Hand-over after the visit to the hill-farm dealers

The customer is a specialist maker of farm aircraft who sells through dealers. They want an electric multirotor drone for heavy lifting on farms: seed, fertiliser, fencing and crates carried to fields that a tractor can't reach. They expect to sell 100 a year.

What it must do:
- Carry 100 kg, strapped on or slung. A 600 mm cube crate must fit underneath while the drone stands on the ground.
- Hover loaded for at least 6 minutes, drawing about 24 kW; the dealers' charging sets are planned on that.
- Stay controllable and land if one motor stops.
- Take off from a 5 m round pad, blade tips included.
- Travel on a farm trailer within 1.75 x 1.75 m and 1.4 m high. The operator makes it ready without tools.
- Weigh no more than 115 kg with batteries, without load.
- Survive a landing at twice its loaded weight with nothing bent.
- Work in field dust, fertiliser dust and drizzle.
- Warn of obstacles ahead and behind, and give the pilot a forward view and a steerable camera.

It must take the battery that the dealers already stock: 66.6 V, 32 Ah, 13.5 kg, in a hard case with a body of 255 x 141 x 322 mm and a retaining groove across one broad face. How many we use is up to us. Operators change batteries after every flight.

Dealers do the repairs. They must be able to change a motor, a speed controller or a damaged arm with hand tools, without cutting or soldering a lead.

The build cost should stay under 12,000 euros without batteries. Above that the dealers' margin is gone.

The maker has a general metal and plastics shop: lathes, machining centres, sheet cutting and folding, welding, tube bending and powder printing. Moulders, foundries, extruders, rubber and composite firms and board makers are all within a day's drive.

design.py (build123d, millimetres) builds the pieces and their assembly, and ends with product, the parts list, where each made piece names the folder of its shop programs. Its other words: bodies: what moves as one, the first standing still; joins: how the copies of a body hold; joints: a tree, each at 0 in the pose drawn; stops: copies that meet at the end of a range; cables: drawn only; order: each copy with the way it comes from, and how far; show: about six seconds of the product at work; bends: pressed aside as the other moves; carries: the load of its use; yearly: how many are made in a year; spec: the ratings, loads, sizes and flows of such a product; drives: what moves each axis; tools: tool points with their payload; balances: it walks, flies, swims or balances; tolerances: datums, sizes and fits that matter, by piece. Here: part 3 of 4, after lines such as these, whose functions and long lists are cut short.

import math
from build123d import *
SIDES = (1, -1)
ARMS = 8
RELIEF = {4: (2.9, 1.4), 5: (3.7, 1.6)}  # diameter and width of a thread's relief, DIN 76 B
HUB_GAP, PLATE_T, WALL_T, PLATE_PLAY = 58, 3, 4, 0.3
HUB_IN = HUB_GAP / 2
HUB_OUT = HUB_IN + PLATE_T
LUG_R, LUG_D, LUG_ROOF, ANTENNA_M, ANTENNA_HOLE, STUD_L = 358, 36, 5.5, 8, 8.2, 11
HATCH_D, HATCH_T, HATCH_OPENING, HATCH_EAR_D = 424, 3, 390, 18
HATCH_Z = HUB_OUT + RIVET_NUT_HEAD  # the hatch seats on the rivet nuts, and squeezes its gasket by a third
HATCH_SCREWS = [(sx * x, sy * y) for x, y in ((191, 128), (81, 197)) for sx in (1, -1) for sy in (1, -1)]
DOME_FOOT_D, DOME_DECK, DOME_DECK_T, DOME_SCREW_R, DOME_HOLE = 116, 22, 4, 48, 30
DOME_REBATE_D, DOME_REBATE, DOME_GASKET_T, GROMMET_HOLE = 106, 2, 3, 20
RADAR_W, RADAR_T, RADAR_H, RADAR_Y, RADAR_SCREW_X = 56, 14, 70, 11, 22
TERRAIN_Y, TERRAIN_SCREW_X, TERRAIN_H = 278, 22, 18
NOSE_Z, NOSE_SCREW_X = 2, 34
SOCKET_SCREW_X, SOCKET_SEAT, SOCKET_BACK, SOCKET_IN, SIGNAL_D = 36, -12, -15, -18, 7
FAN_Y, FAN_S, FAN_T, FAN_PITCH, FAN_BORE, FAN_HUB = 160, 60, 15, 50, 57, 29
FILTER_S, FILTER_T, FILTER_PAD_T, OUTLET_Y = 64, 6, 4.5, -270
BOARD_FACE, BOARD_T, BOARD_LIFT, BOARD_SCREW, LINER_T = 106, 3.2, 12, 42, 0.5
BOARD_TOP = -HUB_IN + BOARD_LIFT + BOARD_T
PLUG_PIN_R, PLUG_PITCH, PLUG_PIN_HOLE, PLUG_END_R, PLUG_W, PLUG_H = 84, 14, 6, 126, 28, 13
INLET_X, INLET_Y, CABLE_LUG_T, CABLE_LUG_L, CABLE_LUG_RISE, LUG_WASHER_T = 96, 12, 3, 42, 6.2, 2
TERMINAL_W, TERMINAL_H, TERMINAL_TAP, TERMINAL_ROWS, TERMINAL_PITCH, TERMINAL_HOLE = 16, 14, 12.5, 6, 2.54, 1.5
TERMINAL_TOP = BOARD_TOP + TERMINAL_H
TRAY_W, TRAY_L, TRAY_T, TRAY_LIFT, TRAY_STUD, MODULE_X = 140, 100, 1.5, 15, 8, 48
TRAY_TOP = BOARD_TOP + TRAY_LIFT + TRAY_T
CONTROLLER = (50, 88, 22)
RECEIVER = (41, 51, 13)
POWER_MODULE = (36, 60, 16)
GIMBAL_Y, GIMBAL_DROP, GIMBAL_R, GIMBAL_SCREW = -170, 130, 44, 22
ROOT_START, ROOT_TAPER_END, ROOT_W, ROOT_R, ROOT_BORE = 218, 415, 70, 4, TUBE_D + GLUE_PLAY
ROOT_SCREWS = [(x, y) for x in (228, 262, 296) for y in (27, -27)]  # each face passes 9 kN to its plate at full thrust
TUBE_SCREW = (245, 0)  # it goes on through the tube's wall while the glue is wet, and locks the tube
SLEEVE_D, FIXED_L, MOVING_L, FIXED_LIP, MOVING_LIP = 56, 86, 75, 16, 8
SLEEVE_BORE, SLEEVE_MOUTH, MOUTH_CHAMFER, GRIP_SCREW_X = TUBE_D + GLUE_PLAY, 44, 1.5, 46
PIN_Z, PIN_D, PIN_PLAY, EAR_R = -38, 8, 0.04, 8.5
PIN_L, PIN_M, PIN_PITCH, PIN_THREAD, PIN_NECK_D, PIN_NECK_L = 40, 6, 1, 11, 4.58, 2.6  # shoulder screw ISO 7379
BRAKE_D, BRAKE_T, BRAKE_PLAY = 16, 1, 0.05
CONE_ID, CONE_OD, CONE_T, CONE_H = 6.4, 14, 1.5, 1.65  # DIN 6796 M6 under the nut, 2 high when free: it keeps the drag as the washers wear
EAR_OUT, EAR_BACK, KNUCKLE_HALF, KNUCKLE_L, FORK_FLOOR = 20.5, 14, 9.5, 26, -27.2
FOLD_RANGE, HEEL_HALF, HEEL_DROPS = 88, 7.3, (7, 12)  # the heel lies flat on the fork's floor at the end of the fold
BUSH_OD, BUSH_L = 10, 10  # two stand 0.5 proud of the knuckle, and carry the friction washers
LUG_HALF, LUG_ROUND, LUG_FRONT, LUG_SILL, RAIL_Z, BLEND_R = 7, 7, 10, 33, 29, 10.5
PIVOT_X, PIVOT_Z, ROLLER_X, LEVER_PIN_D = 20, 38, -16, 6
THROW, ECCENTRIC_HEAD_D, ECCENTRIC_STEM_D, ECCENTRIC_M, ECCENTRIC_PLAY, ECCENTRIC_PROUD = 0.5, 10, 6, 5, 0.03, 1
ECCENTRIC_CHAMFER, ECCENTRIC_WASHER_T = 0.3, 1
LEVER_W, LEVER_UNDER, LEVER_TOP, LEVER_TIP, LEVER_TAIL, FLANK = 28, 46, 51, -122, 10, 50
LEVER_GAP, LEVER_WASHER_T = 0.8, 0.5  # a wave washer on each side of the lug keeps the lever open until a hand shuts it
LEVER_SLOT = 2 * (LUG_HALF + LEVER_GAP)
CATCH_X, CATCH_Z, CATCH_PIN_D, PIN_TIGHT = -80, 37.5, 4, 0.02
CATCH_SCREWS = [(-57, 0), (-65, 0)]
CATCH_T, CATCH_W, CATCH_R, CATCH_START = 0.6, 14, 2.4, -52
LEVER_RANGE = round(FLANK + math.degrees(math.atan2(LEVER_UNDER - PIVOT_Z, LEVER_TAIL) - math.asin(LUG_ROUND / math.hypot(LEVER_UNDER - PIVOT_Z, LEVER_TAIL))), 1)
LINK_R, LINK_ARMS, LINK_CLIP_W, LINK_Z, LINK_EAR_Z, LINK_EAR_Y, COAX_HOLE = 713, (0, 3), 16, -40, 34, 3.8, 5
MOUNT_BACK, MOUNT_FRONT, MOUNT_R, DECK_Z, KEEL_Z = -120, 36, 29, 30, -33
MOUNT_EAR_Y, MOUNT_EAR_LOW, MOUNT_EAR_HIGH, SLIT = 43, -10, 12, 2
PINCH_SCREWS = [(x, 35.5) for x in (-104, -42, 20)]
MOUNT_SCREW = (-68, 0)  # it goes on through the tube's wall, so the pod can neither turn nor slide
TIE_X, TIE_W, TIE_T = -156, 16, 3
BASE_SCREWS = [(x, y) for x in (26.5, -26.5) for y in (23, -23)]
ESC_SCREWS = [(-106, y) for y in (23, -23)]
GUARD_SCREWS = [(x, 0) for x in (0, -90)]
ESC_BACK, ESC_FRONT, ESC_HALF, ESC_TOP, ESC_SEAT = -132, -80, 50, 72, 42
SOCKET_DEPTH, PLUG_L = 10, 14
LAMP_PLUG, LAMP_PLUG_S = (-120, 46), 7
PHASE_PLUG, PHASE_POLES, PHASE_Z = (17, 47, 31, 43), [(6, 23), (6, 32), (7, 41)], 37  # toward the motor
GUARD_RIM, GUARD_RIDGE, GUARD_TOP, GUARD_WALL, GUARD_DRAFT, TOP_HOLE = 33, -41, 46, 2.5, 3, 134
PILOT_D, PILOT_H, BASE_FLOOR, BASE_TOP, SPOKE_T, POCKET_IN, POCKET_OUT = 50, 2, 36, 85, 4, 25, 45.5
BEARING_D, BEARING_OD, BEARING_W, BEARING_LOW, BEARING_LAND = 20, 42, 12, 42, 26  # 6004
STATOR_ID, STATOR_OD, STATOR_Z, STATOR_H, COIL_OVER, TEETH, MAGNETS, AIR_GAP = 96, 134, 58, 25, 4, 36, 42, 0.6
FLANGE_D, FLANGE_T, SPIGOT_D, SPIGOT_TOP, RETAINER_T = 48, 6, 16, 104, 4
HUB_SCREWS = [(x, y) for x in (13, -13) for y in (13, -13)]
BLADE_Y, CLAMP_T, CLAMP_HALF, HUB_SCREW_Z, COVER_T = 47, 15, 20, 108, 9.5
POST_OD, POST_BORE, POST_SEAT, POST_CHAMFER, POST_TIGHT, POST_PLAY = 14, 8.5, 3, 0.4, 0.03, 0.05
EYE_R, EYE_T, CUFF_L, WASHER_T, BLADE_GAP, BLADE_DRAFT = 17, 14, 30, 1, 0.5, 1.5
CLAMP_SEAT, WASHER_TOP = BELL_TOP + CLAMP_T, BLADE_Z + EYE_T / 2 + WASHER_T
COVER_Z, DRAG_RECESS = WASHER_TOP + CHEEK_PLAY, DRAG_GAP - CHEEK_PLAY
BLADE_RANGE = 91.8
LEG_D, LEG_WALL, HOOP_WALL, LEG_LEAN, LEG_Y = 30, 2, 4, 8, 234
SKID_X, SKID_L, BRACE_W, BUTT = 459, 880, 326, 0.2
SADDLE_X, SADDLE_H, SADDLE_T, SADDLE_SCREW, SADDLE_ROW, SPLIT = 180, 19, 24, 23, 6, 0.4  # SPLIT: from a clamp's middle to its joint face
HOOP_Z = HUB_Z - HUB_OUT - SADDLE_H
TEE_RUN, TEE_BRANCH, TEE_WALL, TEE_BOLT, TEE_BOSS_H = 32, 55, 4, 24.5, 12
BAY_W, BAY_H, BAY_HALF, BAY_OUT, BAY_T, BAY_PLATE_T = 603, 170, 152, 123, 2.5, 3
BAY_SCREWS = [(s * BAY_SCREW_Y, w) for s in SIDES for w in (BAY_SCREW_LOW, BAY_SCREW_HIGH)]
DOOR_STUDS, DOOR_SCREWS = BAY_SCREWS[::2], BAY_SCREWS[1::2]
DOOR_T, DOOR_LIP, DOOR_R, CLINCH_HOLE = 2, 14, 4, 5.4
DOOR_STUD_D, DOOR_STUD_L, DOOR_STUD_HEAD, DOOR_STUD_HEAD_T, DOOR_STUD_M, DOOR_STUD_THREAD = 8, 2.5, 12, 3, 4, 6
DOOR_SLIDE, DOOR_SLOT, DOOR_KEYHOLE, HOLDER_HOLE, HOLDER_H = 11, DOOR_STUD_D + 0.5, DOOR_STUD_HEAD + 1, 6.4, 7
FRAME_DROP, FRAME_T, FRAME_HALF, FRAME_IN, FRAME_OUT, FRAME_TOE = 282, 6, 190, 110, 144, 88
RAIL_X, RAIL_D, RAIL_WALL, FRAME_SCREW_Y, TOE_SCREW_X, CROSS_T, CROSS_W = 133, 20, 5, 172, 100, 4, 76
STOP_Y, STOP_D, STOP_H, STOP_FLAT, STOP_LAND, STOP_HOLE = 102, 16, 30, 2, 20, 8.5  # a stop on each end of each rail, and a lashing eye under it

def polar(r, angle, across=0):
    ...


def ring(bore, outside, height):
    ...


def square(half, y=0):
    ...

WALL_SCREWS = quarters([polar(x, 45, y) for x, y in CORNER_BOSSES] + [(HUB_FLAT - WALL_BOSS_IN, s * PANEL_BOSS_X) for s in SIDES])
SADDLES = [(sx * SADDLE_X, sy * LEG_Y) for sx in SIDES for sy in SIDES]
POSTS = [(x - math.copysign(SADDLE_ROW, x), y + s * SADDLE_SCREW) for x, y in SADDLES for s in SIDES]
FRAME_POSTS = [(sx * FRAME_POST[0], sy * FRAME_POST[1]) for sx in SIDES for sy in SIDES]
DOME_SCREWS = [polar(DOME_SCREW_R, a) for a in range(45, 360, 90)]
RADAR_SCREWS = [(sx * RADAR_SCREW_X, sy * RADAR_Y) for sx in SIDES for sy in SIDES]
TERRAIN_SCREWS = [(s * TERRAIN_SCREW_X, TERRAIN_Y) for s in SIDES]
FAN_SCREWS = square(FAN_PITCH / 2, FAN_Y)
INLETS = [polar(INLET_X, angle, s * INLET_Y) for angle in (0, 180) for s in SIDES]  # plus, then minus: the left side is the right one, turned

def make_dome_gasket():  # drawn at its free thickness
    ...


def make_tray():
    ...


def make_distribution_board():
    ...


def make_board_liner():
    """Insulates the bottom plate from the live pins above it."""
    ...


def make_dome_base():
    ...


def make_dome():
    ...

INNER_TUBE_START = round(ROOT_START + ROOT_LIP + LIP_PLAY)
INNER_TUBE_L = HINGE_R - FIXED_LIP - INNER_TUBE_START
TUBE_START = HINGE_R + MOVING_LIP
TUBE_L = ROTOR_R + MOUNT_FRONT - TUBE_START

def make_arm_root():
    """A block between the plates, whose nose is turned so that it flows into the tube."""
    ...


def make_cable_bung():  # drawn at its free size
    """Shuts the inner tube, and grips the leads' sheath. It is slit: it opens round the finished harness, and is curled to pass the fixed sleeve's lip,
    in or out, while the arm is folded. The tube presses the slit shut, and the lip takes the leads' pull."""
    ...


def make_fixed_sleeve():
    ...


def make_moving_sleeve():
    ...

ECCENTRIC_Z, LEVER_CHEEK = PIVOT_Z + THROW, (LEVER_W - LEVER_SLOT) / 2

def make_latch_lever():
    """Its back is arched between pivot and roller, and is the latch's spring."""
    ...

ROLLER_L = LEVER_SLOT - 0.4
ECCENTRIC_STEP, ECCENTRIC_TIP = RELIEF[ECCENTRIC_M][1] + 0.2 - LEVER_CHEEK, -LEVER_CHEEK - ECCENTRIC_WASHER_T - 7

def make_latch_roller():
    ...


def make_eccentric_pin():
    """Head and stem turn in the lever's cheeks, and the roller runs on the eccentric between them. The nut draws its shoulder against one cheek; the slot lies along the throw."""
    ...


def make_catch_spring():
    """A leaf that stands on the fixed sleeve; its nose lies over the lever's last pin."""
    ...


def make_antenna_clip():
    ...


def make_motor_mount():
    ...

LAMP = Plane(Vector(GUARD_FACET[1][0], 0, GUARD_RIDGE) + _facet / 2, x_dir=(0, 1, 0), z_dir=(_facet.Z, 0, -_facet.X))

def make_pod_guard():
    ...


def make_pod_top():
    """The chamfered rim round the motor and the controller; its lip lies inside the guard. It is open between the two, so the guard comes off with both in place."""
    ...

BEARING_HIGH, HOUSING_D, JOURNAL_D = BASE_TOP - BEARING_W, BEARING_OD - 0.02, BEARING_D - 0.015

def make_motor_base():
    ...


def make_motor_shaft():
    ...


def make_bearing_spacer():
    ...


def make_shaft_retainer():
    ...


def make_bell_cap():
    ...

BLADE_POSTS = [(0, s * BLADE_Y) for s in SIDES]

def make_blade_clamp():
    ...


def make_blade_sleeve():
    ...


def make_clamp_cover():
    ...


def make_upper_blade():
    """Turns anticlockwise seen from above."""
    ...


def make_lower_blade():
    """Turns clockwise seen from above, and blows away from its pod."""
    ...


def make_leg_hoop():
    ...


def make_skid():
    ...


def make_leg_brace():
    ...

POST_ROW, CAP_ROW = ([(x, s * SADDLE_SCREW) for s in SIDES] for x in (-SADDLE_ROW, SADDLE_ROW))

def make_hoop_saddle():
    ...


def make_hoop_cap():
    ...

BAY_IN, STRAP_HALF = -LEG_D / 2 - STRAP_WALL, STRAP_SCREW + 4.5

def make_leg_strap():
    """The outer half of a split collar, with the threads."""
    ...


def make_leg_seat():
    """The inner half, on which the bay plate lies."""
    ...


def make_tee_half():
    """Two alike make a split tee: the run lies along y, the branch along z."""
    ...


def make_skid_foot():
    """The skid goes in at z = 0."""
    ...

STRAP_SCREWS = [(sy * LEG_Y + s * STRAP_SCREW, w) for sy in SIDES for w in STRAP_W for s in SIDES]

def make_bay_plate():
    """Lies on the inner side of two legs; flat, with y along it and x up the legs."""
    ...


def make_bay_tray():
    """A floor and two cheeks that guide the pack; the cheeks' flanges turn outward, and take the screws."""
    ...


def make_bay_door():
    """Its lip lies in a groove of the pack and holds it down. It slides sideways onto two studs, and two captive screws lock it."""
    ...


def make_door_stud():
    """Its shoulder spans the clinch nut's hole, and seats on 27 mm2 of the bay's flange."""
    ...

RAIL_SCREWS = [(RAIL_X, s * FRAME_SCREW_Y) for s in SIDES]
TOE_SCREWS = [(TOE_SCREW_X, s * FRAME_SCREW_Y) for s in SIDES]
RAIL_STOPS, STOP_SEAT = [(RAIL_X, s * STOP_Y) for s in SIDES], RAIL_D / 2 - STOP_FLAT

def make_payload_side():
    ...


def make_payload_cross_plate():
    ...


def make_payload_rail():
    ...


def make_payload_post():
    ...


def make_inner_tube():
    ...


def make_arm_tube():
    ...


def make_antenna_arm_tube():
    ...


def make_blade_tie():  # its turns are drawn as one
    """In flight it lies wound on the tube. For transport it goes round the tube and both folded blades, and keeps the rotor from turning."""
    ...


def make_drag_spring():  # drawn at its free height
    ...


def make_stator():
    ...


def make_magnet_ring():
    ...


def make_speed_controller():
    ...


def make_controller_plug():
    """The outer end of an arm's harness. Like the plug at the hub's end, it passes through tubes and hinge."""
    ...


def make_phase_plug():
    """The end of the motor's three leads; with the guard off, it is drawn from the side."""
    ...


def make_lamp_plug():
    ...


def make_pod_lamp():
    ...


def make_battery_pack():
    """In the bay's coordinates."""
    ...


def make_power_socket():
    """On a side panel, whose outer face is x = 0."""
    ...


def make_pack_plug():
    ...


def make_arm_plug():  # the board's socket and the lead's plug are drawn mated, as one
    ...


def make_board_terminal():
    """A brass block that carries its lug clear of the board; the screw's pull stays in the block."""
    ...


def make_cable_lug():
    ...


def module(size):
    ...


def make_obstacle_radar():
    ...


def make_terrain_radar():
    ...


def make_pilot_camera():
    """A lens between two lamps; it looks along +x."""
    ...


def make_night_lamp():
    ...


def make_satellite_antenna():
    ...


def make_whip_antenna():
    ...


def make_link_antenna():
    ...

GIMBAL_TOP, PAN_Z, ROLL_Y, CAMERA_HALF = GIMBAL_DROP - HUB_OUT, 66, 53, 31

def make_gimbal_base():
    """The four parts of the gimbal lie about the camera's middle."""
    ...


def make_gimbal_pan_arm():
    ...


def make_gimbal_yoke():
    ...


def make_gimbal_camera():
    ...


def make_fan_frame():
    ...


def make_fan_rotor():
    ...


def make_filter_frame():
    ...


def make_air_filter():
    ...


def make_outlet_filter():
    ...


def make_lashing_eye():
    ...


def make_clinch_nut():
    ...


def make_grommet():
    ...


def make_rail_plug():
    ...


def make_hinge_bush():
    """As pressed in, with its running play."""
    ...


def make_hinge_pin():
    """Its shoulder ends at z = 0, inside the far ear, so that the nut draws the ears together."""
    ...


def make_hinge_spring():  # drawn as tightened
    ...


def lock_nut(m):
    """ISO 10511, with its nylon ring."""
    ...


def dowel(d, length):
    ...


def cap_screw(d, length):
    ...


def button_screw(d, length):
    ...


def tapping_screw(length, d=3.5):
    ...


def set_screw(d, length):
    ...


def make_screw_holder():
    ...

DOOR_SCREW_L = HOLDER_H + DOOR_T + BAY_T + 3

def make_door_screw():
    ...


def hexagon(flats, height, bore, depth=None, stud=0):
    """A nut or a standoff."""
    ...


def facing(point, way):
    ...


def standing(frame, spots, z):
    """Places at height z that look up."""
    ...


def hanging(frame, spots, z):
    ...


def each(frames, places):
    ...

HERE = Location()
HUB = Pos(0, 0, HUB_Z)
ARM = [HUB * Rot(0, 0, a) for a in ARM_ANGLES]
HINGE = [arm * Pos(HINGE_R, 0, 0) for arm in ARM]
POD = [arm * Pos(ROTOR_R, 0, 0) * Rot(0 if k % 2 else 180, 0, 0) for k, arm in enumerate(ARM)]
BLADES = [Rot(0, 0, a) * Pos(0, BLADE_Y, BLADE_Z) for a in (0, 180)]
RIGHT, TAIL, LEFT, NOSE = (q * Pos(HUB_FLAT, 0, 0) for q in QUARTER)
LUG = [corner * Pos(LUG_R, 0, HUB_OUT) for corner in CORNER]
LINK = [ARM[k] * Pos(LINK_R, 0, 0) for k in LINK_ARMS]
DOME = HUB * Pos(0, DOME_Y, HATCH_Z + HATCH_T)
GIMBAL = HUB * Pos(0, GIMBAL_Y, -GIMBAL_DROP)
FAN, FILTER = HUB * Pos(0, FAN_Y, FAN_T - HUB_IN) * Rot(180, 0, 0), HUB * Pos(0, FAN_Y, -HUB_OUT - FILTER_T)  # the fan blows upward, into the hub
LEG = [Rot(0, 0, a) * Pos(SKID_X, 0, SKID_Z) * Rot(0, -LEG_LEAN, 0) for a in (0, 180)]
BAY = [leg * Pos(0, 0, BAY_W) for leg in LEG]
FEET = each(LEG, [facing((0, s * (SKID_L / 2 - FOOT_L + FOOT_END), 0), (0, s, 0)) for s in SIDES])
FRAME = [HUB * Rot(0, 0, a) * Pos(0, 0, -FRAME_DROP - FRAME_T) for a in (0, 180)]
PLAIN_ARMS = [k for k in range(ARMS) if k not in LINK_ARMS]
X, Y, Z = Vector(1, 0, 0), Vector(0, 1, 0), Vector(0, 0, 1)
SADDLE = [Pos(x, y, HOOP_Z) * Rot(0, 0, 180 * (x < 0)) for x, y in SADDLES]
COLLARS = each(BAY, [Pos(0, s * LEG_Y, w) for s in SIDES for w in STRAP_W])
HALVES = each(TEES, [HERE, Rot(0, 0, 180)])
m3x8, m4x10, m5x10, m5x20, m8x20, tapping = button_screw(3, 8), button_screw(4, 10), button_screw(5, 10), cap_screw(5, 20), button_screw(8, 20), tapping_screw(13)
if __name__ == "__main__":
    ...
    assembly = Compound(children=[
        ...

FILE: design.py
        *((hanging(HUB, WALL_SCREWS, -HUB_OUT) + standing(HUB, WALL_SCREWS, HUB_OUT)) * tapping),  # Wall screw
        *(standing(HUB, POSTS, HUB_OUT) * m5x10),  # Post screw, thread lock
        *(standing(HUB, HATCH_SCREWS, HATCH_Z + HATCH_T) * cap_screw(4, 14)),  # Hatch screw
        DOME * make_grommet(),  # Grommet-1
        DOME * Pos(0, 0, DOME_REBATE - DOME_GASKET_T) * make_dome_gasket(),  # Dome gasket-1
        DOME * make_dome_base(),  # Dome base-1
        DOME * make_dome(),  # Dome-1
        *(hanging(DOME, DOME_SCREWS, -HATCH_T) * tapping_screw(32)),  # Dome screw
        *(standing(DOME, [(0, -RADAR_Y), (0, RADAR_Y)], DOME_DECK) * make_obstacle_radar()),  # Obstacle radar
        *(hanging(DOME, RADAR_SCREWS, DOME_DECK - DOME_DECK_T) * m3x8),  # Radar screw
        HUB * Pos(0, TERRAIN_Y, -HUB_OUT) * Rot(180, 0, 0) * make_terrain_radar(),  # Terrain radar-1
        *(standing(HUB, square(GIMBAL_SCREW, GIMBAL_Y) + TERRAIN_SCREWS, -HUB_IN) * m3x8),  # Sensor screw
        GIMBAL * make_gimbal_base(),  # Gimbal base-1
        GIMBAL * make_gimbal_pan_arm(),  # Gimbal pan arm-1
        GIMBAL * make_gimbal_yoke(),  # Gimbal yoke-1
        GIMBAL * make_gimbal_camera(),  # Gimbal camera-1
        NOSE * Pos(0, 0, NOSE_Z) * make_pilot_camera(),  # Pilot camera-1
        *([NOSE * facing((11.5, s * NOSE_SCREW_X, NOSE_Z), X) for s in SIDES] * make_night_lamp()),  # Night lamp
        *([NOSE * facing((-WALL_T, s * NOSE_SCREW_X, NOSE_Z), -X) for s in SIDES] * button_screw(3, 10)),  # Camera screw
        *(LUG[2:] * make_satellite_antenna()),  # Satellite antenna
        *(LUG[:2] * make_whip_antenna()),  # Whip antenna
        *(each(LUG, hanging(HERE, [(0, 0)], -LUG_ROOF)) * hexagon(13, 4, ANTENNA_M)),  # Antenna nut
        *([RIGHT, LEFT] * make_power_socket()),  # Power socket
        *([RIGHT, LEFT] * make_pack_plug()),  # Pack plug
        *(each([RIGHT, LEFT], [facing((SOCKET_BACK, s * SOCKET_SCREW_X, 0), -X) for s in SIDES]) * tapping),  # Socket screw
        FAN * make_fan_frame(),  # Fan frame-1
        FAN * make_fan_rotor(),  # Fan rotor-1
        FILTER * make_filter_frame(),  # Filter frame-1
        FILTER * make_air_filter(),  # Air filter-1
        *(hanging(HUB, FAN_SCREWS, -HUB_OUT - FILTER_T) * button_screw(4, 30)),  # Fan screw
        *(standing(HUB, FAN_SCREWS, FAN_T - HUB_IN) * hexagon(7, 5, 4)),  # Fan nut
        HUB * Pos(0, OUTLET_Y, -HUB_IN) * make_outlet_filter(),  # Outlet filter-1
        HUB * Pos(0, 0, -HUB_IN) * make_board_liner(),  # Board liner-1
        *(standing(HUB, square(BOARD_SCREW), -HUB_IN) * hexagon(5.5, BOARD_LIFT, 3)),  # Board standoff
        *(hanging(HUB, square(BOARD_SCREW), -HUB_OUT) * m3x8),  # Standoff screw
        HUB * Pos(0, 0, BOARD_TOP - BOARD_T) * make_distribution_board(),  # Distribution board-1
        *([arm * Pos(0, 0, BOARD_TOP) for arm in ARM] * make_arm_plug()),  # Arm plug
        *(standing(HUB, INLETS, BOARD_TOP) * make_board_terminal()),  # Board terminal
        *([HUB * Pos(x, y, TERMINAL_TOP) * Rot(0, 0, 180 * (x < 0)) for x, y in INLETS] * make_cable_lug()),  # Cable lug
        *(standing(HUB, INLETS, TERMINAL_TOP + CABLE_LUG_T) * ring(8.1, 14.8, LUG_WASHER_T)),  # Lug washer
        *(standing(HUB, INLETS, TERMINAL_TOP + CABLE_LUG_T + LUG_WASHER_T) * cap_screw(8, 16)),  # Lug screw
        *(standing(HUB, square(BOARD_SCREW), BOARD_TOP) * hexagon(5.5, TRAY_LIFT, 3, 6, TRAY_STUD)),  # Tray standoff
        HUB * Pos(0, 0, TRAY_TOP - TRAY_T) * make_tray(),  # Tray-1
        *(standing(HUB, square(BOARD_SCREW), TRAY_TOP) * button_screw(3, 6)),  # Tray screw
        HUB * Pos(0, 0, TRAY_TOP) * module(CONTROLLER),  # Flight controller-1
        HUB * Pos(MODULE_X, 0, TRAY_TOP) * module(RECEIVER),  # Receiver-1
        HUB * Pos(-MODULE_X, 0, TRAY_TOP) * module(POWER_MODULE),  # Power module-1
        *(ARM * make_arm_root()),  # Arm root
        *(each(ARM, [Pos(INNER_TUBE_START, 0, 0)]) * make_inner_tube()),  # Inner tube
        *(each(ARM, hanging(HERE, ROOT_SCREWS, -HUB_OUT) + standing(HERE, ROOT_SCREWS, HUB_OUT)) * button_screw(6, 12)),  # Root screw, thread lock
        *(each(ARM, standing(HERE, [TUBE_SCREW], HUB_OUT)) * m4x10),  # Tube screw
        *(each(HINGE, [facing((-FIXED_LIP, 0, 0), -X)]) * make_cable_bung()),  # Cable bung
        *(HINGE * make_fixed_sleeve()),  # Fixed sleeve
        *(HINGE * make_moving_sleeve()),  # Moving sleeve
        *(each(HINGE, [facing((x, s * SLEEVE_D / 2, 0), Y * s) for x in (-GRIP_SCREW_X, GRIP_SCREW_X) for s in SIDES]) * set_screw(3, 5)),  # Sleeve screw
        *(each(HINGE, [facing((0, 0, PIN_Z), Y * s) for s in SIDES]) * make_hinge_bush()),  # Hinge bush
        *(each(HINGE, [facing((0, s * KNUCKLE_HALF, PIN_Z), Y * s) for s in SIDES]) * ring(BUSH_OD + 0.1, BRAKE_D, BRAKE_T)),  # Friction washer
        *(each(HINGE, [facing((0, EAR_OUT - PIN_L, PIN_Z), Y)]) * make_hinge_pin()),  # Hinge pin
        *(each(HINGE, [facing((0, -EAR_OUT, PIN_Z), -Y)]) * make_hinge_spring()),  # Hinge spring washer
        *(each(HINGE, [facing((0, -EAR_OUT - CONE_H, PIN_Z), -Y)]) * lock_nut(PIN_M)),  # Hinge nut
        *(HINGE * make_latch_lever()),  # Latch lever
        *(each(HINGE, [facing((PIVOT_X, -LEVER_W / 2, PIVOT_Z), Y)]) * dowel(LEVER_PIN_D, LEVER_W)),  # Lever pin
        *(each(HINGE, [facing((PIVOT_X, s * LEVER_SLOT / 2, PIVOT_Z), -Y * s) for s in SIDES]) * ring(6.4, 12, LEVER_WASHER_T)),  # Lever washer
        *(each(HINGE, [facing((CATCH_X, -LEVER_W / 2, CATCH_Z), Y)]) * dowel(CATCH_PIN_D, LEVER_W)),  # Catch pin
        *(each(HINGE, [facing((ROLLER_X, -ROLLER_L / 2, PIVOT_Z), Y)]) * make_latch_roller()),  # Latch roller
        *(each(HINGE, [Location(Plane((ROLLER_X, -LEVER_SLOT / 2, ECCENTRIC_Z), x_dir=-Z, z_dir=Y))]) * make_eccentric_pin()),  # Eccentric pin

        *(each(HINGE, [facing((ROLLER_X, -LEVER_W / 2, ECCENTRIC_Z), -Y)]) * ring(5.3, 10, ECCENTRIC_WASHER_T)),  # Eccentric washer
        *(each(HINGE, [facing((ROLLER_X, -LEVER_W / 2 - ECCENTRIC_WASHER_T, ECCENTRIC_Z), -Y)]) * lock_nut(ECCENTRIC_M)),  # Eccentric nut
        *(HINGE * make_catch_spring()),  # Catch spring
        *(each(HINGE, standing(HERE, CATCH_SCREWS, RAIL_Z + CATCH_T)) * button_screw(3, 4)),  # Catch screw
        *([ARM[k] * Pos(TUBE_START, 0, 0) for k in PLAIN_ARMS] * make_arm_tube()),  # Arm tube
        *([ARM[k] * Pos(TUBE_START, 0, 0) for k in LINK_ARMS] * make_antenna_arm_tube()),  # Antenna arm tube
        *(LINK * make_antenna_clip()),  # Antenna clip
        *(each(LINK, [facing((0, LINK_EAR_Y, LINK_EAR_Z), Y)]) * tapping),  # Clip screw
        *(each(LINK, hanging(HERE, [(0, 0)], LINK_Z)) * make_link_antenna()),  # Link antenna
        *(POD * make_motor_mount()),  # Motor mount
        *(each(POD, hanging(HERE, [MOUNT_SCREW], KEEL_Z)) * m4x10),  # Mount screw
        *(each(POD, [facing((TIE_X, 0, 0), X)]) * make_blade_tie()),  # Blade tie
        *(each(POD, hanging(HERE, PINCH_SCREWS, MOUNT_EAR_LOW)) * m5x20),  # Pinch screw
        *(POD * make_pod_guard()),  # Pod guard
        *(POD * make_pod_top()),  # Pod top
        *(each(POD, [Location(LAMP)]) * make_pod_lamp()),  # Pod lamp
        *(each(POD, hanging(HERE, GUARD_SCREWS, KEEL_Z - GUARD_WALL)) * m4x10),  # Guard screw
        *(POD * make_speed_controller()),  # Speed controller
        *(each(POD, standing(HERE, ESC_SCREWS, ESC_SEAT)) * m5x20),  # Controller screw
        *(POD * make_controller_plug()),  # Controller plug
        *(POD * make_phase_plug()),  # Phase plug
        *(each(POD, standing(HERE, [LAMP_PLUG], DECK_Z)) * make_lamp_plug()),  # Lamp plug
        *(POD * make_motor_base()),  # Motor base
        *(each(POD, standing(HERE, BASE_SCREWS, BASE_FLOOR)) * cap_screw(5, 14)),  # Base screw
        *(POD * make_stator()),  # Stator
        *(each(POD, [Pos(0, 0, BEARING_LOW), Pos(0, 0, BEARING_HIGH)]) * ring(27.6, BEARING_OD, BEARING_W)),  # Bearing outer ring
        *(each(POD, [Pos(0, 0, BEARING_LOW), Pos(0, 0, BEARING_HIGH)]) * ring(BEARING_D, 27, BEARING_W)),  # Bearing inner ring
        *(POD * make_motor_shaft()),  # Motor shaft
        *(each(POD, [Pos(0, 0, BEARING_LOW + BEARING_W)]) * make_bearing_spacer()),  # Bearing spacer
        *(each(POD, [Pos(0, 0, BEARING_LOW - RETAINER_T)]) * make_shaft_retainer()),  # Shaft retainer
        *(each(POD, hanging(HERE, [(0, 0)], BEARING_LOW - RETAINER_T)) * m8x20),  # Retainer screw, thread lock
        *(POD * make_magnet_ring()),  # Magnet ring
        *(POD * make_bell_cap()),  # Bell cap
        *(POD * make_blade_clamp()),  # Blade clamp
        *(each(POD, standing(HERE, HUB_SCREWS, HUB_SCREW_Z)) * m5x20),  # Clamp screw
        *(each(POD[1::2], BLADES) * make_upper_blade()),  # Upper blade
        *(each(POD[::2], BLADES) * make_lower_blade()),  # Lower blade
        *(each(POD, standing(HERE, BLADE_POSTS, CLAMP_SEAT - POST_SEAT)) * make_blade_sleeve()),  # Blade sleeve
        *(each(POD, standing(HERE, BLADE_POSTS, CLAMP_SEAT) + standing(HERE, BLADE_POSTS, WASHER_TOP - WASHER_T)) * ring(POST_OD + 0.2, 32, WASHER_T)),  # Blade washer
        *(each(POD, standing(HERE, BLADE_POSTS, WASHER_TOP)) * make_drag_spring()),  # Drag spring
        *(each(POD, [Pos(0, 0, COVER_Z)]) * make_clamp_cover()),  # Clamp cover
        *(each(POD, standing(HERE, BLADE_POSTS, COVER_Z + COVER_T)) * button_screw(8, 40)),  # Blade screw, thread lock
        *([Pos(0, s * LEG_Y, 0) for s in SIDES] * make_leg_hoop()),  # Leg hoop
        *(SADDLE * make_hoop_saddle()),  # Hoop saddle
        *(each(SADDLE, [Rot(180, 0, 0)]) * make_hoop_cap()),  # Hoop cap
        *(each(SADDLE, hanging(HERE, CAP_ROW, -SADDLE_H)) * cap_screw(5, 30)),  # Cap screw
        *(hanging(HERE, POSTS, HOOP_Z - SADDLE_H) * cap_screw(5, 50)),  # Saddle screw
        *(LEG * make_skid()),  # Skid
        *(each(LEG, [Pos(0, 0, BRACE_W)]) * make_leg_brace()),  # Leg brace
        *(HALVES * make_tee_half()),  # Tee half
        *(each(HALVES, [facing((SPLIT + TEE_WALL, TEE_BOLT, TEE_BOLT), X)]) * tapping_screw(16, 4.2)),  # Tee screw
        *(FEET * make_skid_foot()),  # Skid foot
        *(each(BAY, [Location(Plane((BAY_IN, 0, 0), x_dir=Z, z_dir=-X))]) * make_bay_plate()),  # Bay plate
        *(COLLARS * make_leg_seat()),  # Leg seat
        *(COLLARS * make_leg_strap()),  # Leg strap
        *(each(BAY, [facing((BAY_IN - BAY_PLATE_T, y, w), -X) for y, w in STRAP_SCREWS]) * button_screw(4, 30)),  # Strap screw
        *(each(BAY, [facing((BAY_IN - BAY_PLATE_T, y, w), -X) for y, w in BAY_SCREWS]) * button_screw(4, 8)),  # Bay screw
        *(BAY * make_bay_tray()),  # Bay tray
        *(each(BAY, [facing((x + s * BAY_T, y, w), X * s) for x, s in zip((BAY_IN, BAY_OUT), SIDES) for y, w in BAY_SCREWS]) * make_clinch_nut()),  # Bay nut
        *(BAY * make_battery_pack()),  # Battery pack
        *(each(BAY, [Pos(BAY_OUT, 0, 0)]) * make_bay_door()),  # Bay door
        *(each(BAY, [facing((BAY_OUT, y, w), X) for y, w in DOOR_STUDS]) * make_door_stud()),  # Door stud
        *(each(BAY, [facing((BAY_OUT + DOOR_T, y, w), X) for y, w in DOOR_SCREWS]) * make_screw_holder()),  # Screw holder
        *(each(BAY, [facing((BAY_OUT + DOOR_T + HOLDER_H, y, w), X) for y, w in DOOR_SCREWS]) * make_door_screw()),  # Door screw
        *(standing(HUB, FRAME_POSTS, -FRAME_DROP) * make_payload_post()),  # Payload post
        *((standing(HUB, FRAME_POSTS, -HUB_IN) + hanging(HUB, FRAME_POSTS, -FRAME_DROP - FRAME_T)) * m8x20),  # Payload screw, thread lock
        *(FRAME * make_payload_side()),  # Payload side
        *([FRAME[0] * Pos(0, s * FRAME_SCREW_Y, -CROSS_T) for s in SIDES] * make_payload_cross_plate()),  # Payload cross plate
        *(each(FRAME, [Pos(RAIL_X, 0, FRAME_T + RAIL_D / 2)]) * make_payload_rail()),  # Payload rail
        *(each(FRAME, [facing((RAIL_X, s * FRAME_HALF, FRAME_T + RAIL_D / 2), Y * s) for s in SIDES]) * make_rail_plug()),  # Rail plug
        *(each(FRAME, hanging(HERE, RAIL_SCREWS, -CROSS_T)) * button_screw(5, 16)),  # Rail screw
        *(each(FRAME, hanging(HERE, TOE_SCREWS, -CROSS_T)) * m5x10),  # Cross plate screw
        *(each(FRAME, standing(HERE, RAIL_STOPS, FRAME_T + RAIL_D - STOP_FLAT)) * ring(8.4, STOP_D, STOP_H)),  # Rail stop
        *(each(FRAME, standing(HERE, RAIL_STOPS, FRAME_T + RAIL_D - STOP_FLAT + STOP_H)) * cap_screw(8, 65)),  # Stop screw
        *(each(FRAME, hanging(HERE, RAIL_STOPS, 0)) * make_lashing_eye()),  # Lashing eye
    ])


# ---------------------------------------------------------------- product
def of(piece, k=0, each_has=1):
    """The copies of a piece that belong to the arm, side or tee k."""
    return [f"{piece}-{k * each_has + j + 1}" for j in range(each_has)]


def one(piece, k=0):
    return f"{piece}-{k + 1}"


def spot(frame, point=(0, 0, 0)):
    return [round(v, 3) for v in (frame * Pos(point)).position]


def toward(frame, way):
    return [round(v, 6) for v in ((frame * Pos(way)).position - frame.position).normalized()]


def tube_of(k):
    return one("Antenna arm tube", LINK_ARMS.index(k)) if k in LINK_ARMS else one("Arm tube", PLAIN_ARMS.index(k))


def blades_of(k):
    return of("Upper blade" if k % 2 else "Lower blade", k // 2, 2)


def made(name, material, finish, **more):
    return {name: {"folder": name.lower().replace(" ", "_"), "material": material, "finish": finish, **more}}


def unit(bought, finish, grams, material="aluminium and plastics", **more):
    return {"bought": bought, "finish": finish, "grams": grams, "material": material, **more}


def tapped(d, pitch, *runs, male=False):
    return [{"male": male, "d": d, "pitch": pitch, "from": list(a), "to": list(b)} for a, b in runs]


AL6061, AL7075, AL5052 = "aluminium 6061-T6", "aluminium 7075-T6", "aluminium 5052-H32"
BLACK, GRAPHITE, DARK = "#17181a anodised aluminium", "#2a2b2e anodised aluminium", "#3c3e41 anodised aluminium"
GREY, ORANGE = "#86888b plastic", "#f2a51e plastic"
BLACK_PLASTIC, BLACK_STEEL = "#1b1c1e plastic", "blackened steel"
MOTOR = "frameless brushless outrunner motor 13425, stator 134 x 25, 45 KV, 18S, 36 teeth, 42 magnets, sensorless"
GIMBAL_UNIT = "three-axis gimbal with a brushless servo motor, encoder and slip ring on each axis, and its 14x zoom camera, 12 V"
PILOT_UNIT = "pilot camera 1920 x 1080, 120 degrees, with two LED night lights, 12 V"
FAN_UNIT = "axial fan 60 x 60 x 15, 12 V, 28 m3/h"
FILTER_UNIT = "fan filter 60 x 60: a guard with a washable foam pad"
CARBON_TUBE = "roll-wrapped carbon fibre tube 50 x 46, cut to {}, and cross-drilled {} in one jig"
BLADE = "carbon fibre blade of a 56 x 20 folding propeller, {}, with a bronze bush 14 H8 in its eye, 2600 rpm, 60 kgf a pair"
BEARING = "deep groove ball bearing 6004-2RS C3, 20 x 42 x 12"
STUD = tapped(ANTENNA_M, 1.25, ((0, 0, 0), (0, 0, -STUD_L)), male=True)

PIECES = {
    **made("Bottom plate", AL7075, BLACK), **made("Top plate", AL7075, BLACK), **made("Hatch", AL7075, BLACK),
    **made("Hatch gasket", "foam", "black foam"), **made("Dome gasket", "foam", "black foam"), **made("Board liner", "PC", "black plastic"),  # closed-cell EPDM; flame-retardant film
    **made("Corner wall", "ASA", GREY), **made("Nose panel", "PA12", GREY), **made("Tail panel", "PA12", GREY), **made("Side panel", "PA12", GREY),
    **made("Dome base", "PA12", GREY), **made("Dome", "PA12", GREY), **made("Spacer post", AL6061, "aluminium"), **made("Tray", AL5052, "aluminium"),
    **made("Distribution board", "FR4", "black"),
    **made("Arm root", AL6061, GRAPHITE), **made("Fixed sleeve", AL7075, GRAPHITE), **made("Moving sleeve", AL7075, GRAPHITE),
    **made("Latch lever", AL7075, BLACK), **made("Latch roller", "stainless steel 420", "stainless steel"),
    **made("Eccentric pin", "stainless steel 420", "stainless steel", threads=tapped(ECCENTRIC_M, 0.8, ((0, 0, ECCENTRIC_STEP - RELIEF[ECCENTRIC_M][1]), (0, 0, ECCENTRIC_TIP)), male=True)),  # bar as sold, QT800
    **made("Catch spring", "stainless spring steel 301", "stainless steel", flexible=True), **made("Antenna clip", "PA12", BLACK_PLASTIC), **made("Cable bung", "rubber EPDM", "black rubber"),
    **made("Motor mount", AL6061, BLACK), **made("Pod guard", "ASA", BLACK_PLASTIC), **made("Pod top", "ASA", BLACK_PLASTIC),
    **made("Motor base", AL6061, BLACK), **made("Motor shaft", "stainless steel 303", "stainless steel"), **made("Bearing spacer", "stainless steel 303", "stainless steel"),
    **made("Shaft retainer", "stainless steel 303", "stainless steel"), **made("Bell cap", AL6061, BLACK), **made("Blade clamp", AL7075, BLACK), **made("Clamp cover", AL7075, BLACK),
    **made("Blade sleeve", "stainless steel 420", "stainless steel"),
    **made("Leg hoop", AL6061, DARK), **made("Skid", AL6061, DARK), **made("Leg brace", AL6061, DARK), **made("Hoop saddle", AL6061, BLACK), **made("Hoop cap", AL6061, BLACK),
    **made("Tee half", "PA6-GF30", BLACK_PLASTIC), **made("Skid foot", "rubber EPDM", "#3a3a3c rubber"), **made("Leg strap", AL6061, BLACK), **made("Leg seat", AL6061, BLACK),
    **made("Bay plate", AL6061, BLACK), **made("Bay tray", AL5052, BLACK), **made("Bay door", AL5052, BLACK),
    **made("Door stud", "stainless steel 303", "stainless steel", threads=tapped(DOOR_STUD_M, 0.7, ((0, 0, -RELIEF[DOOR_STUD_M][1]), (0, 0, -DOOR_STUD_THREAD)), male=True)),
    **made("Payload post", AL6061, DARK), **made("Payload side", AL7075, BLACK), **made("Payload cross plate", AL7075, DARK), **made("Payload rail", AL6061, DARK),
    "Inner tube": unit(CARBON_TUBE.format(INNER_TUBE_L, "3.1 and 4.1"), "#242527 plastic", 178, "carbon fibre"),
    "Arm tube": unit(CARBON_TUBE.format(TUBE_L, "3.1 and 4.1"), "#242527 plastic", 432, "carbon fibre"),
    "Antenna arm tube": unit(CARBON_TUBE.format(TUBE_L, "3.1, 4.1 and 5"), "#242527 plastic", 432, "carbon fibre"),
    "Upper blade": unit(BLADE.format("anticlockwise"), BLACK_PLASTIC, 320, "carbon fibre"), "Lower blade": unit(BLADE.format("clockwise"), BLACK_PLASTIC, 320, "carbon fibre"),
    "Stator": unit(MOTOR, "copper", 1150, "electrical steel and copper"),
    "Magnet ring": unit(MOTOR, "#17181a paint", 500, "steel and neodymium"),
    "Bearing outer ring": unit(BEARING, "steel", 47, "bearing steel 100Cr6"), "Bearing inner ring": unit(BEARING, "steel", 22, "bearing steel 100Cr6"),
    "Speed controller": unit("potted sensorless FOC speed controller, 18S, 80 V, 70 A lasting, 200 A peak, CAN, in its heat sink, with sockets for supply, motor and lamp", BLACK, 380),
    "Pod lamp": unit("LED navigation lamp 40 mm, 12 V 1 W", "#4a4c50 plastic", 4, "PC"),
    "Blade washer": unit("composite thrust washer 14.2 x 32 x 1", "tin-plated steel", 4.5, "mild steel strip with sintered bronze and PTFE lining"),
    "Drag spring": unit("disc spring DIN 2093 C, 28 x 14.2 x 0.8, 800 N", "zinc steel", 2.9, "spring steel 51CrV4", flexible=True),
    "Blade tie": unit("hook-and-loop strap 16 x 700, with an eye that keeps it on the tube", "black fabric", 5, "fabric"),
    "Hinge bush": unit("wrapped composite bush 8 x 10 x 10", "tin-plated steel", 2.1, "mild steel strip with sintered bronze and PTFE lining"),
    "Hinge pin": unit("shoulder screw 8 x 40, M6, ISO 7379, 12.9", "zinc flake", 23, "alloy steel 12.9", threads=tapped(PIN_M, PIN_PITCH, ((0, 0, -PIN_NECK_L), (0, 0, -PIN_THREAD)), male=True)),
    "Friction washer": unit("friction washer 10.1 x 16 x 1, phenolic fabric laminate", "#3b2a1c plastic", 0.2, "phenolic laminate"),
    "Hinge spring washer": unit("conical spring washer DIN 6796 M6, 6.4 x 14 x 1.5, 9 kN", "zinc flake", 1.4, "spring steel"),
    "Controller plug": unit("latching plug, two poles and two CAN pins, keyed, sealed, 100 V, 70 A lasting, 140 A peak", "#e8c020 plastic", 20, "PA6 and gilded brass"),
    "Phase plug": unit("latching motor plug, three poles, keyed, sealed, 100 V, 90 A lasting, 180 A peak", "#e8c020 plastic", 18, "PA6 and gilded brass"),
    "Lamp plug": unit("latching plug, two poles, keyed, sealed, 2 A", BLACK_PLASTIC, 1, "PA6 and tinned brass"),
    "Battery pack": unit("smart lithium polymer battery 18S 66.6 V 32 Ah, with protection, thermistor, fuse, switch, inrush limiter and CAN gauge, in a hard case", "#5c5e61 plastic", 13500, "lithium cells in a PC case"),
    "Power socket": unit("panel socket, two poles and four signal pins, keyed, anti-spark, 100 V, 300 A lasting, 600 A peak", ORANGE, 70, "PA6 and gilded copper"),
    "Pack plug": unit("battery plug, two shrouded poles and four signal pins, keyed, 100 V, 300 A lasting, 600 A peak", ORANGE, 45, "PA6 and gilded copper"),
    "Arm plug": unit("board socket with its plug, two 7 mm poles, keyed, 70 A lasting, 140 A peak", "#e8c020 plastic", 30, "PA6 and gilded brass"),
    "Board terminal": unit("press-fit power terminal M8, 16 x 16, 36 pins, 350 A", "tin", 26, "brass", threads=tapped(8, 1.25, ((0, 0, TERMINAL_H), (0, 0, TERMINAL_H - TERMINAL_TAP)))),
    "Cable lug": unit("crimp cable lug 35 mm2, M8", "tin", 14, "copper"),
    "Flight controller": unit("flight controller with three IMUs, two barometers, RTK receiver and telemetry radio, 5 V", "aluminium", 110),
    "Receiver": unit("2.4 GHz control and video receiver, 5 V 140 mA", BLACK_PLASTIC, 14),
    "Power module": unit("power module, 30 to 90 V in, 12 V 6 A and 5 V 5 A out, fused", "aluminium", 60),
    "Obstacle radar": unit("millimetre-wave obstacle radar, 0.5 to 30 m, 12 V, CAN", BLACK_PLASTIC, 70, threads=tapped(3, 0.5, *(((s * RADAR_SCREW_X, 0, 0), (s * RADAR_SCREW_X, 0, 7)) for s in SIDES))),
    "Terrain radar": unit("millimetre-wave terrain radar, 12 V, CAN", BLACK_PLASTIC, 75, threads=tapped(3, 0.5, *(((s * TERRAIN_SCREW_X, 0, 0), (s * TERRAIN_SCREW_X, 0, 7)) for s in SIDES))),
    "Pilot camera": unit(PILOT_UNIT, "#4a4c50 plastic", 70, threads=tapped(3, 0.5, *(((0, s * NOSE_SCREW_X, 0), (7, s * NOSE_SCREW_X, 0)) for s in SIDES))),
    "Night lamp": unit(PILOT_UNIT, "white plastic", 2, "PC"),
    "Gimbal base": unit(GIMBAL_UNIT, BLACK, 110, threads=tapped(3, 0.5, *(((x, y, GIMBAL_TOP), (x, y, GIMBAL_TOP - 5.5)) for x, y in square(GIMBAL_SCREW)))),
    "Gimbal pan arm": unit(GIMBAL_UNIT, BLACK, 100), "Gimbal yoke": unit(GIMBAL_UNIT, BLACK, 90), "Gimbal camera": unit(GIMBAL_UNIT, DARK, 230),
    "Satellite antenna": unit("helical GNSS antenna 27 x 50, M8 stud", BLACK_PLASTIC, 25, "ABS", threads=STUD),
    "Whip antenna": unit("telemetry whip antenna 156 mm, M8 stud", BLACK_PLASTIC, 18, "TPE", threads=STUD),
    "Link antenna": unit("2.4 GHz rod antenna 147 mm, with an 8 mm spigot and a lead", BLACK_PLASTIC, 18, "ABS"),
    "Fan frame": unit(FAN_UNIT, "black plastic", 24.4, "pbt, glass-filled"), "Fan rotor": unit(FAN_UNIT, "dark grey plastic", 16.8, "pbt, glass-filled"),
    "Rail plug": unit("ribbed plug for a 10 mm bore, head 20", BLACK_PLASTIC, 1, "LDPE"),  # its ribs aren't drawn
    "Grommet": unit("snap-in nylon grommet for a 20 mm hole, bore 17, panel to 3.2", BLACK_PLASTIC, 0.8, "PA6"),
    "Hatch nut": unit("blind rivet nut M4 with a closed end, flat head, sheet 0.5-3, steel", "zinc steel", 2.2, "zinc steel", set=True, threads=tapped(4, 0.7, ((0, 0, -4.2), (0, 0, -12)))),
    "Lug washer": unit("spring lock washer M8, DIN 127 B, 8.1 x 14.8 x 2", "zinc steel", 1.6, "zinc steel"),  # its split isn't drawn
    "Filter frame": unit(FILTER_UNIT, "black plastic", 10, "ABS"), "Air filter": unit(FILTER_UNIT, "black foam", 0.5, "foam"),
    "Outlet filter": unit("self-adhesive filter foam pad 78 x 48 x 5", "black foam", 1, "foam"),
    "Rim seal": unit("self-adhesive sealing strip 3 x 2, closed-cell EPDM, 2.1 m", "black foam", 2, "foam"),
    "Rail stop": unit("aluminium round spacer M8 x 30, plain, outside 16", BLACK, 12, "aluminium"),
    "Lashing eye": unit("lifting eye nut DIN 582 M8, 140 kg", BLACK_STEEL, 50, "steel C15E", threads=tapped(8, 1.25, ((0, 0, 0), (0, 0, 10)))),
    "Board standoff": unit("hexagon standoff M3 x 12, 5.5 across flats, brass", "brass", 2, "brass", threads=tapped(3, 0.5, ((0, 0, 0), (0, 0, BOARD_LIFT)))),
    "Tray standoff": unit("threaded brass pillar M3, 15 long with an 8 mm stud", "brass", 3.3, "brass",
                          threads=tapped(3, 0.5, ((0, 0, 0), (0, 0, -TRAY_STUD)), male=True) + tapped(3, 0.5, ((0, 0, TRAY_LIFT), (0, 0, TRAY_LIFT - 6)))),
    "Screw holder": unit("self-clinching retainer for a captive screw M4, 10 x 7, with its ejector spring", BLACK_STEEL, 3, "stainless steel 303"),
    "Door screw": unit("captive knurled screw M4, head 13 x 7; it snaps into its retainer, and stays there", BLACK_STEEL, 8, "stainless steel 303",
                       threads=tapped(4, 0.7, ((0, 0, -HOLDER_H - DOOR_T), (0, 0, -DOOR_SCREW_L)), male=True)),
    "Hatch screw": {"bought": "ISO4762 M4x14", "finish": "stainless steel"}, "Lever washer": {"bought": "DIN137 M6", "finish": "stainless steel"},
    "Bay nut": {"bought": "CLINCH M4", "finish": "zinc steel"},
    "Hinge nut": {"bought": "ISO7040 M6", "finish": "black zinc flake", "material": "bolt steel, class 05"},  # a thin nut of the higher class: it bears the preload of the hinge's drag
    # Every machine screw is locked: by liquid in metal, by a nylon patch where it passes plastics or comes out in service.
    # The hardest worked are of class 10.9, under black zinc flake; the others are stainless, and blackened.
    **{name: {"bought": size, "finish": "black zinc flake", "material": "bolt steel, class 10.9"} for size, names in {
        "ISO7380 M6x12": ["Root screw, thread lock"], "ISO4762 M5x20": ["Clamp screw"], "ISO7380 M8x20": ["Payload screw, thread lock"], "ISO7380 M8x40": ["Blade screw, thread lock"]}.items() for name in names},
    **{name: {"bought": size, "finish": BLACK_STEEL, "material": "stainless steel A2"} for size, names in {
        "TAPPING 3.5x13": ["Wall screw", "Socket screw", "Clip screw"], "TAPPING 3.5x32": ["Dome screw"], "TAPPING 4.2x16": ["Tee screw"],
        "ISO7380 M3x6": ["Tray screw"], "ISO7380 M3x8": ["Radar screw", "Sensor screw", "Standoff screw"], "ISO7380 M3x10": ["Camera screw"],
        "ISO7380 M3x4": ["Catch screw"], "ISO7380 M4x8": ["Bay screw"], "ISO7380 M4x10": ["Guard screw", "Tube screw", "Mount screw"], "ISO7380 M4x30": ["Strap screw", "Fan screw"],
        "ISO7380 M5x10": ["Post screw, thread lock", "Cross plate screw"], "ISO7380 M5x16": ["Rail screw"], "ISO7380 M8x20": ["Retainer screw, thread lock"],
        "ISO4762 M5x14": ["Base screw"], "ISO4762 M5x30": ["Cap screw"], "ISO4762 M5x50": ["Saddle screw"], "ISO4762 M8x16": ["Lug screw"], "ISO4762 M8x65": ["Stop screw"], "ISO4762 M5x20": ["Pinch screw", "Controller screw"],
        "ISO4026 M3x5": ["Sleeve screw"], "ISO10511 M4": ["Fan nut"], "ISO4035 M8": ["Antenna nut"],
        "ISO2338 6x28": ["Lever pin"], "ISO2338 4x28": ["Catch pin"], "ISO7089 M5": ["Eccentric washer"], "ISO7040 M5": ["Eccentric nut"]}.items() for name in names},
}

BODIES, JOINTS, STOPS, DRIVES, JOINS = {"frame": ["Bottom plate-1"]}, [], [], [], []
for k in range(ARMS):
    n, across, shaft = k + 1, toward(ARM[k], Y), toward(POD[k], Z)
    fixed, moving, lever, clamp = (one(p, k) for p in ("Fixed sleeve", "Moving sleeve", "Latch lever", "Blade clamp"))
    link = [one(p, LINK_ARMS.index(k)) for p in ("Antenna clip", "Clip screw", "Link antenna")] if k in LINK_ARMS else []
    BODIES[f"arm {n}"] = [moving, tube_of(k), *link, *of("Sleeve screw", k, 4)[2:], *(c for p, count in (
        ("Hinge bush", 2), ("Friction washer", 2), ("Motor mount", 1), ("Mount screw", 1), ("Blade tie", 1), ("Pinch screw", 3), ("Pod guard", 1), ("Pod top", 1), ("Pod lamp", 1), ("Guard screw", 2), ("Speed controller", 1),
        ("Controller screw", 2), ("Controller plug", 1), ("Phase plug", 1), ("Lamp plug", 1), ("Motor base", 1), ("Base screw", 4), ("Stator", 1), ("Bearing outer ring", 2)) for c in of(p, k, count))]
    BODIES[f"lever {n}"] = [lever, *of("Lever washer", k, 2), *(one(p, k) for p in ("Lever pin", "Catch pin", "Latch roller", "Eccentric pin", "Eccentric washer", "Eccentric nut"))]
    BODIES[f"rotor {n}"] = [c for p, count in (("Motor shaft", 1), ("Bearing inner ring", 2), ("Bearing spacer", 1), ("Shaft retainer", 1), ("Retainer screw, thread lock", 1), ("Magnet ring", 1), (
        "Bell cap", 1), ("Blade clamp", 1), ("Clamp screw", 4), ("Blade sleeve", 2), ("Blade washer", 4), ("Drag spring", 2), ("Clamp cover", 1), ("Blade screw, thread lock", 2)) for c in of(p, k, count)]
    stowed = {f"blade {n}a": 90, f"blade {n}b": -90} if k % 2 else {}  # spread upper blades would come down on their neighbours
    JOINTS += [
        {"name": f"fold {n}", "type": "hinge", "on": "frame", "moves": f"arm {n}", "at": spot(HINGE[k], (0, 0, PIN_Z)), "axis": across, "range": [0, FOLD_RANGE],
         "after": {f"latch {n}": LEVER_RANGE, **stowed}, "holds_by": [one("Latch roller", k), fixed]},
        {"name": f"latch {n}", "type": "hinge", "on": f"arm {n}", "moves": f"lever {n}", "at": spot(HINGE[k], (PIVOT_X, 0, PIVOT_Z)), "axis": across, "range": [0, LEVER_RANGE],
         "holds_by": [one("Catch spring", k), one("Catch pin", k)]},
        {"name": f"rotor {n}", "type": "hinge", "on": f"arm {n}", "moves": f"rotor {n}", "at": spot(POD[k], (0, 0, BASE_TOP)), "axis": shaft}]
    STOPS += [{"joint": f"fold {n}", "at": at, "between": [moving, fixed]} for at in (0, FOLD_RANGE)]
    STOPS += [{"joint": f"latch {n}", "at": 0, "between": [lever, fixed]}, {"joint": f"latch {n}", "at": LEVER_RANGE, "between": [lever, moving]}]
    for side, blade, place, washer in zip("ab", blades_of(k), BLADES, of("Blade washer", k, 4)[2:]):
        BODIES[f"blade {n}{side}"] = [blade]
        JOINTS.append({"name": f"blade {n}{side}", "type": "hinge", "on": f"rotor {n}", "moves": f"blade {n}{side}", "at": spot(POD[k] * place), "axis": shaft,
                       "range": [-BLADE_RANGE, BLADE_RANGE], "holds_by": [washer, blade]})
        STOPS += [{"joint": f"blade {n}{side}", "at": s * BLADE_RANGE, "between": [blade, clamp]} for s in SIDES]
    # direct drive: 22 kPa on the air gap gives 15 N m; 2400 rpm at most
    DRIVES.append({"joint": f"rotor {n}", "by": [one("Stator", k), one("Magnet ring", k)], "rated": 15, "peak": 30, "speed": 14400})
    JOINS += [[one("Inner tube", k), one("Arm root", k), "glue"], [fixed, one("Inner tube", k), "glue"], [moving, tube_of(k), "glue"], [one("Motor mount", k), tube_of(k), "clamp"],
              [one("Stator", k), one("Motor base", k), "glue"], [one("Magnet ring", k), one("Bell cap", k), "glue"],
              [one("Pod top", k), one("Pod guard", k), "glue"], [one("Pod lamp", k), one("Pod guard", k), "glue"], [one("Arm plug", k), "Distribution board-1", "solder"],
              *([c, moving, "press"] for c in of("Hinge bush", k, 2)), *([c, lever, "press"] for c in of("Lever pin", k) + of("Catch pin", k)), *([c, clamp, "press"] for c in of("Blade sleeve", k, 2)),
              *([c, one("Motor base", k), "press"] for c in of("Bearing outer ring", k, 2)), [one("Cable bung", k), one("Inner tube", k), "press"], [one("Blade tie", k), tube_of(k), "tie"],
              *([[link[0], tube_of(k), "clamp"], [link[2], link[0], "glue"]] if link else [])]
    JOINS += [[one(plug, k), one("Speed controller", k), "press"] for plug in ("Controller plug", "Phase plug", "Lamp plug")]

parent = "frame"
for name, body, piece, carrier, axis, reach in (("gimbal pan", "pan arm", "Gimbal pan arm-1", "Gimbal base-1", Z, 180), ("gimbal roll", "yoke", "Gimbal yoke-1", "Gimbal pan arm-1", Y, 45),
                                                ("gimbal tilt", "camera", "Gimbal camera-1", "Gimbal yoke-1", X, 180)):
    BODIES[body] = [piece]
    JOINTS.append({"name": name, "type": "hinge", "on": parent, "moves": body, "at": spot(GIMBAL), "axis": list(axis), "range": [-reach, reach]})
    DRIVES.append({"joint": name, "by": [carrier, piece], "rated": 0.08, "peak": 0.16, "speed": 180})
    parent = body


def hoop_at(side, s):
    """The hoop that stands at y = s * LEG_Y in that side's own coordinates."""
    return one("Leg hoop", SIDES.index(s * SIDES[side]))


JOINS += [[f"{c}-1", "Tray-1", "glue"] for c in ("Flight controller", "Receiver", "Power module")]
# self-adhesive backs
JOINS += [["Outlet filter-1", "Bottom plate-1", "glue"], ["Rim seal-1", "Top plate-1", "glue"], ["Board liner-1", "Bottom plate-1", "glue"], ["Hatch gasket-1", "Top plate-1", "glue"], ["Dome gasket-1", "Dome base-1", "glue"]]
JOINS += [[c, "Top plate-1", "stake"] for c in of("Hatch nut", 0, len(HATCH_SCREWS))] + [["Grommet-1", "Hatch-1", "snap"]]
JOINS += [[c, "Distribution board-1", "press"] for c in of("Board terminal", 0, len(INLETS))]
JOINS += [[one(half, j), one("Leg hoop", j % 2), "clamp"] for half in ("Hoop saddle", "Hoop cap") for j in range(len(SADDLES))]
for side in range(2):
    JOINS += [[one("Pack plug", side), one("Power socket", side), "press"], *([c, one("Bay tray", side), "press"] for c in of("Bay nut", side, 8)), *([c, one("Skid", side), "press"] for c in of("Skid foot", side, 2)),
              *([c, one("Payload rail", side), "press"] for c in of("Rail plug", side, 2)), *([c, one("Bay door", side), "press"] for c in of("Screw holder", side, 2))]
    JOINS += [[c, hoop_at(side, SIDES[j // 2]), "clamp"] for half in ("Leg seat", "Leg strap") for j, c in enumerate(of(half, side, 4))]
    for j in range(4):
        JOINS += [[half, held, "clamp"] for half in of("Tee half", 4 * side + j, 2) for held in (hoop_at(side, SIDES[j % 2]), one("Leg brace" if j > 1 else "Skid", side))]


# Supply rails
#   66.6 V (75.6 full), 360 A in loaded hover: two packs in parallel, each with its own switch, fuse and inrush limiter -> pack plug -> power socket -> 35 mm2 leads -> lugs on raised terminals -> distribution board
#     on both sides the socket's larger pole is plus, and its red lead goes to the board's plus terminal (J1 on the right, J3 on the left)
#   66.6 V, 45 A an arm (125 peak): distribution board -> arm plug -> two 10 mm2 leads through root, hinge and tube -> controller plug -> speed controller -> phase plug -> three 6 mm2 leads -> stator
#   66.6 V, 2 A: distribution board, through its fuse -> power module
#   12 V, 6 A, from the power module: fan on its own lead; radars, gimbal and pilot camera through the flight controller's ports
#   5 V, 5 A, from the power module: flight controller, and through it the receiver
# Each pack reports charge, cell voltages, temperature and faults by CAN, through the signal pins of its plug, to the flight controller, which lands if one drops out.
# Each speed controller takes its commands by a CAN cable from the flight controller, through the controller plug, and feeds the lamp of its pod through the lamp plug. The motors have no brakes or encoders.
# There is no stop button on the aircraft: the remote locks the motors, and the packs are switched off and unplugged.
def run(body, frame, *points):
    return [[body, spot(frame, p), toward(frame, way)] for p, way in points]


def cable(d, colour, *runs):
    return {"d": d, "finish": f"{colour} rubber", "through": [p for r in runs for p in r]}


def along_arm(k, y, z, bow):
    """From a bow in the hub, which lets its plug be drawn, through root and bung, and across the hinge inside the sheath."""
    return (run("frame", ARM[k], (((PLUG_END_R + ROOT_START) / 2, bow[0] + SLACK_BOW * SIDES[k % 2], bow[1]), X), ((ROOT_START, y, z), X))
            + across_hinge(k, y, z))

def across_hinge(k, y=0, z=0):
    return run("frame", HINGE[k], ((SHEATH_START, y, z), X), ((-FIXED_LIP, y, z), X)) + run(f"arm {k + 1}", HINGE[k], ((SHEATH_END, y, z), X))


def slack_coil(k, start):
    """Two loose turns in the arm tube hold 87 mm of slack. The fold draws 56 mm of it; the stiff sheath pushes it back, and keeps the leads from the joint's faces."""
    points = [((COIL_START - COIL_LEAD, *polar(COIL_R, start - COIL_LEAD_TURN)), X)]
    for quarter in range(4 * COIL_TURNS + 1):
        angle = start + 90 * quarter
        points.append(((COIL_START + COIL_PITCH * quarter / 4, *polar(COIL_R, angle)), (COIL_PITCH / math.tau, *polar(COIL_R, angle + 90))))
    points.append(((COIL_START + COIL_PITCH * COIL_TURNS + COIL_LEAD, *polar(COIL_R, start + COIL_LEAD_TURN)), X))
    return run(f"arm {k + 1}", HINGE[k], *points)


def into_pod(k, y, z, pole):
    """Out of the tube's end, round in the pod's nose, and back to its pole of the controller plug."""
    _, end, lane = pole
    r, rise = (y - lane) / 2, DECK_Z - PLUG_L - z
    return run(f"arm {k + 1}", POD[k], ((MOUNT_FRONT - 200, y, z), X), ((MOUNT_FRONT, y, z), X), ((MOUNT_FRONT + r, y - r, z), -Y), ((MOUNT_FRONT, lane, z), -X),
               ((end + rise, lane, z), -X), ((end, lane, z + rise), Z))


def phase_lead(k, y, r, end):
    """From the phase plug round the motor's base, at radius r, and up into the winding at the angle end: slack enough to draw the plug."""
    def round_base(radius, angle):
        return (*polar(radius, angle), PHASE_Z), (*polar(1, angle - 90), 0)

    coil_r = (STATOR_ID + STATOR_OD) / 4
    return run(f"arm {k + 1}", POD[k], ((ESC_FRONT + PLUG_L, y, PHASE_Z), X), round_base(r, PHASE_START), round_base(r, (PHASE_START + end + PHASE_RISE) / 2),
               round_base(r, end + PHASE_RISE), ((*polar(coil_r, end), STATOR_Z - COIL_OVER), Z))


def port(x, s, up):
    """A socket in the flight controller's front (s = -1) or back, as the start of a cable."""
    return run("frame", HUB, ((x, s * CONTROLLER[1] / 2, TRAY_TOP + up), Y * s))


PLUG_Z, LUG_Z, SLACK_BOW, CABLES = BOARD_TOP + PLUG_H / 2, TERMINAL_TOP + CABLE_LUG_RISE, 30, []
LEAD_D, SIGNAL_Z, SHEATH_START, SHEATH_END = 6.5, 4.2, -60, 85
COIL_START, COIL_R, COIL_PITCH, COIL_TURNS, COIL_LEAD, COIL_LEAD_TURN = 260, 15, 80, 2, 25, 45
PHASE_D, PHASE_START, PHASE_RISE, PHASE_WAYS = 5.5, 130, 20, [(52, 60), (57.5, 80), (63, 40)]  # radius and end of each lead
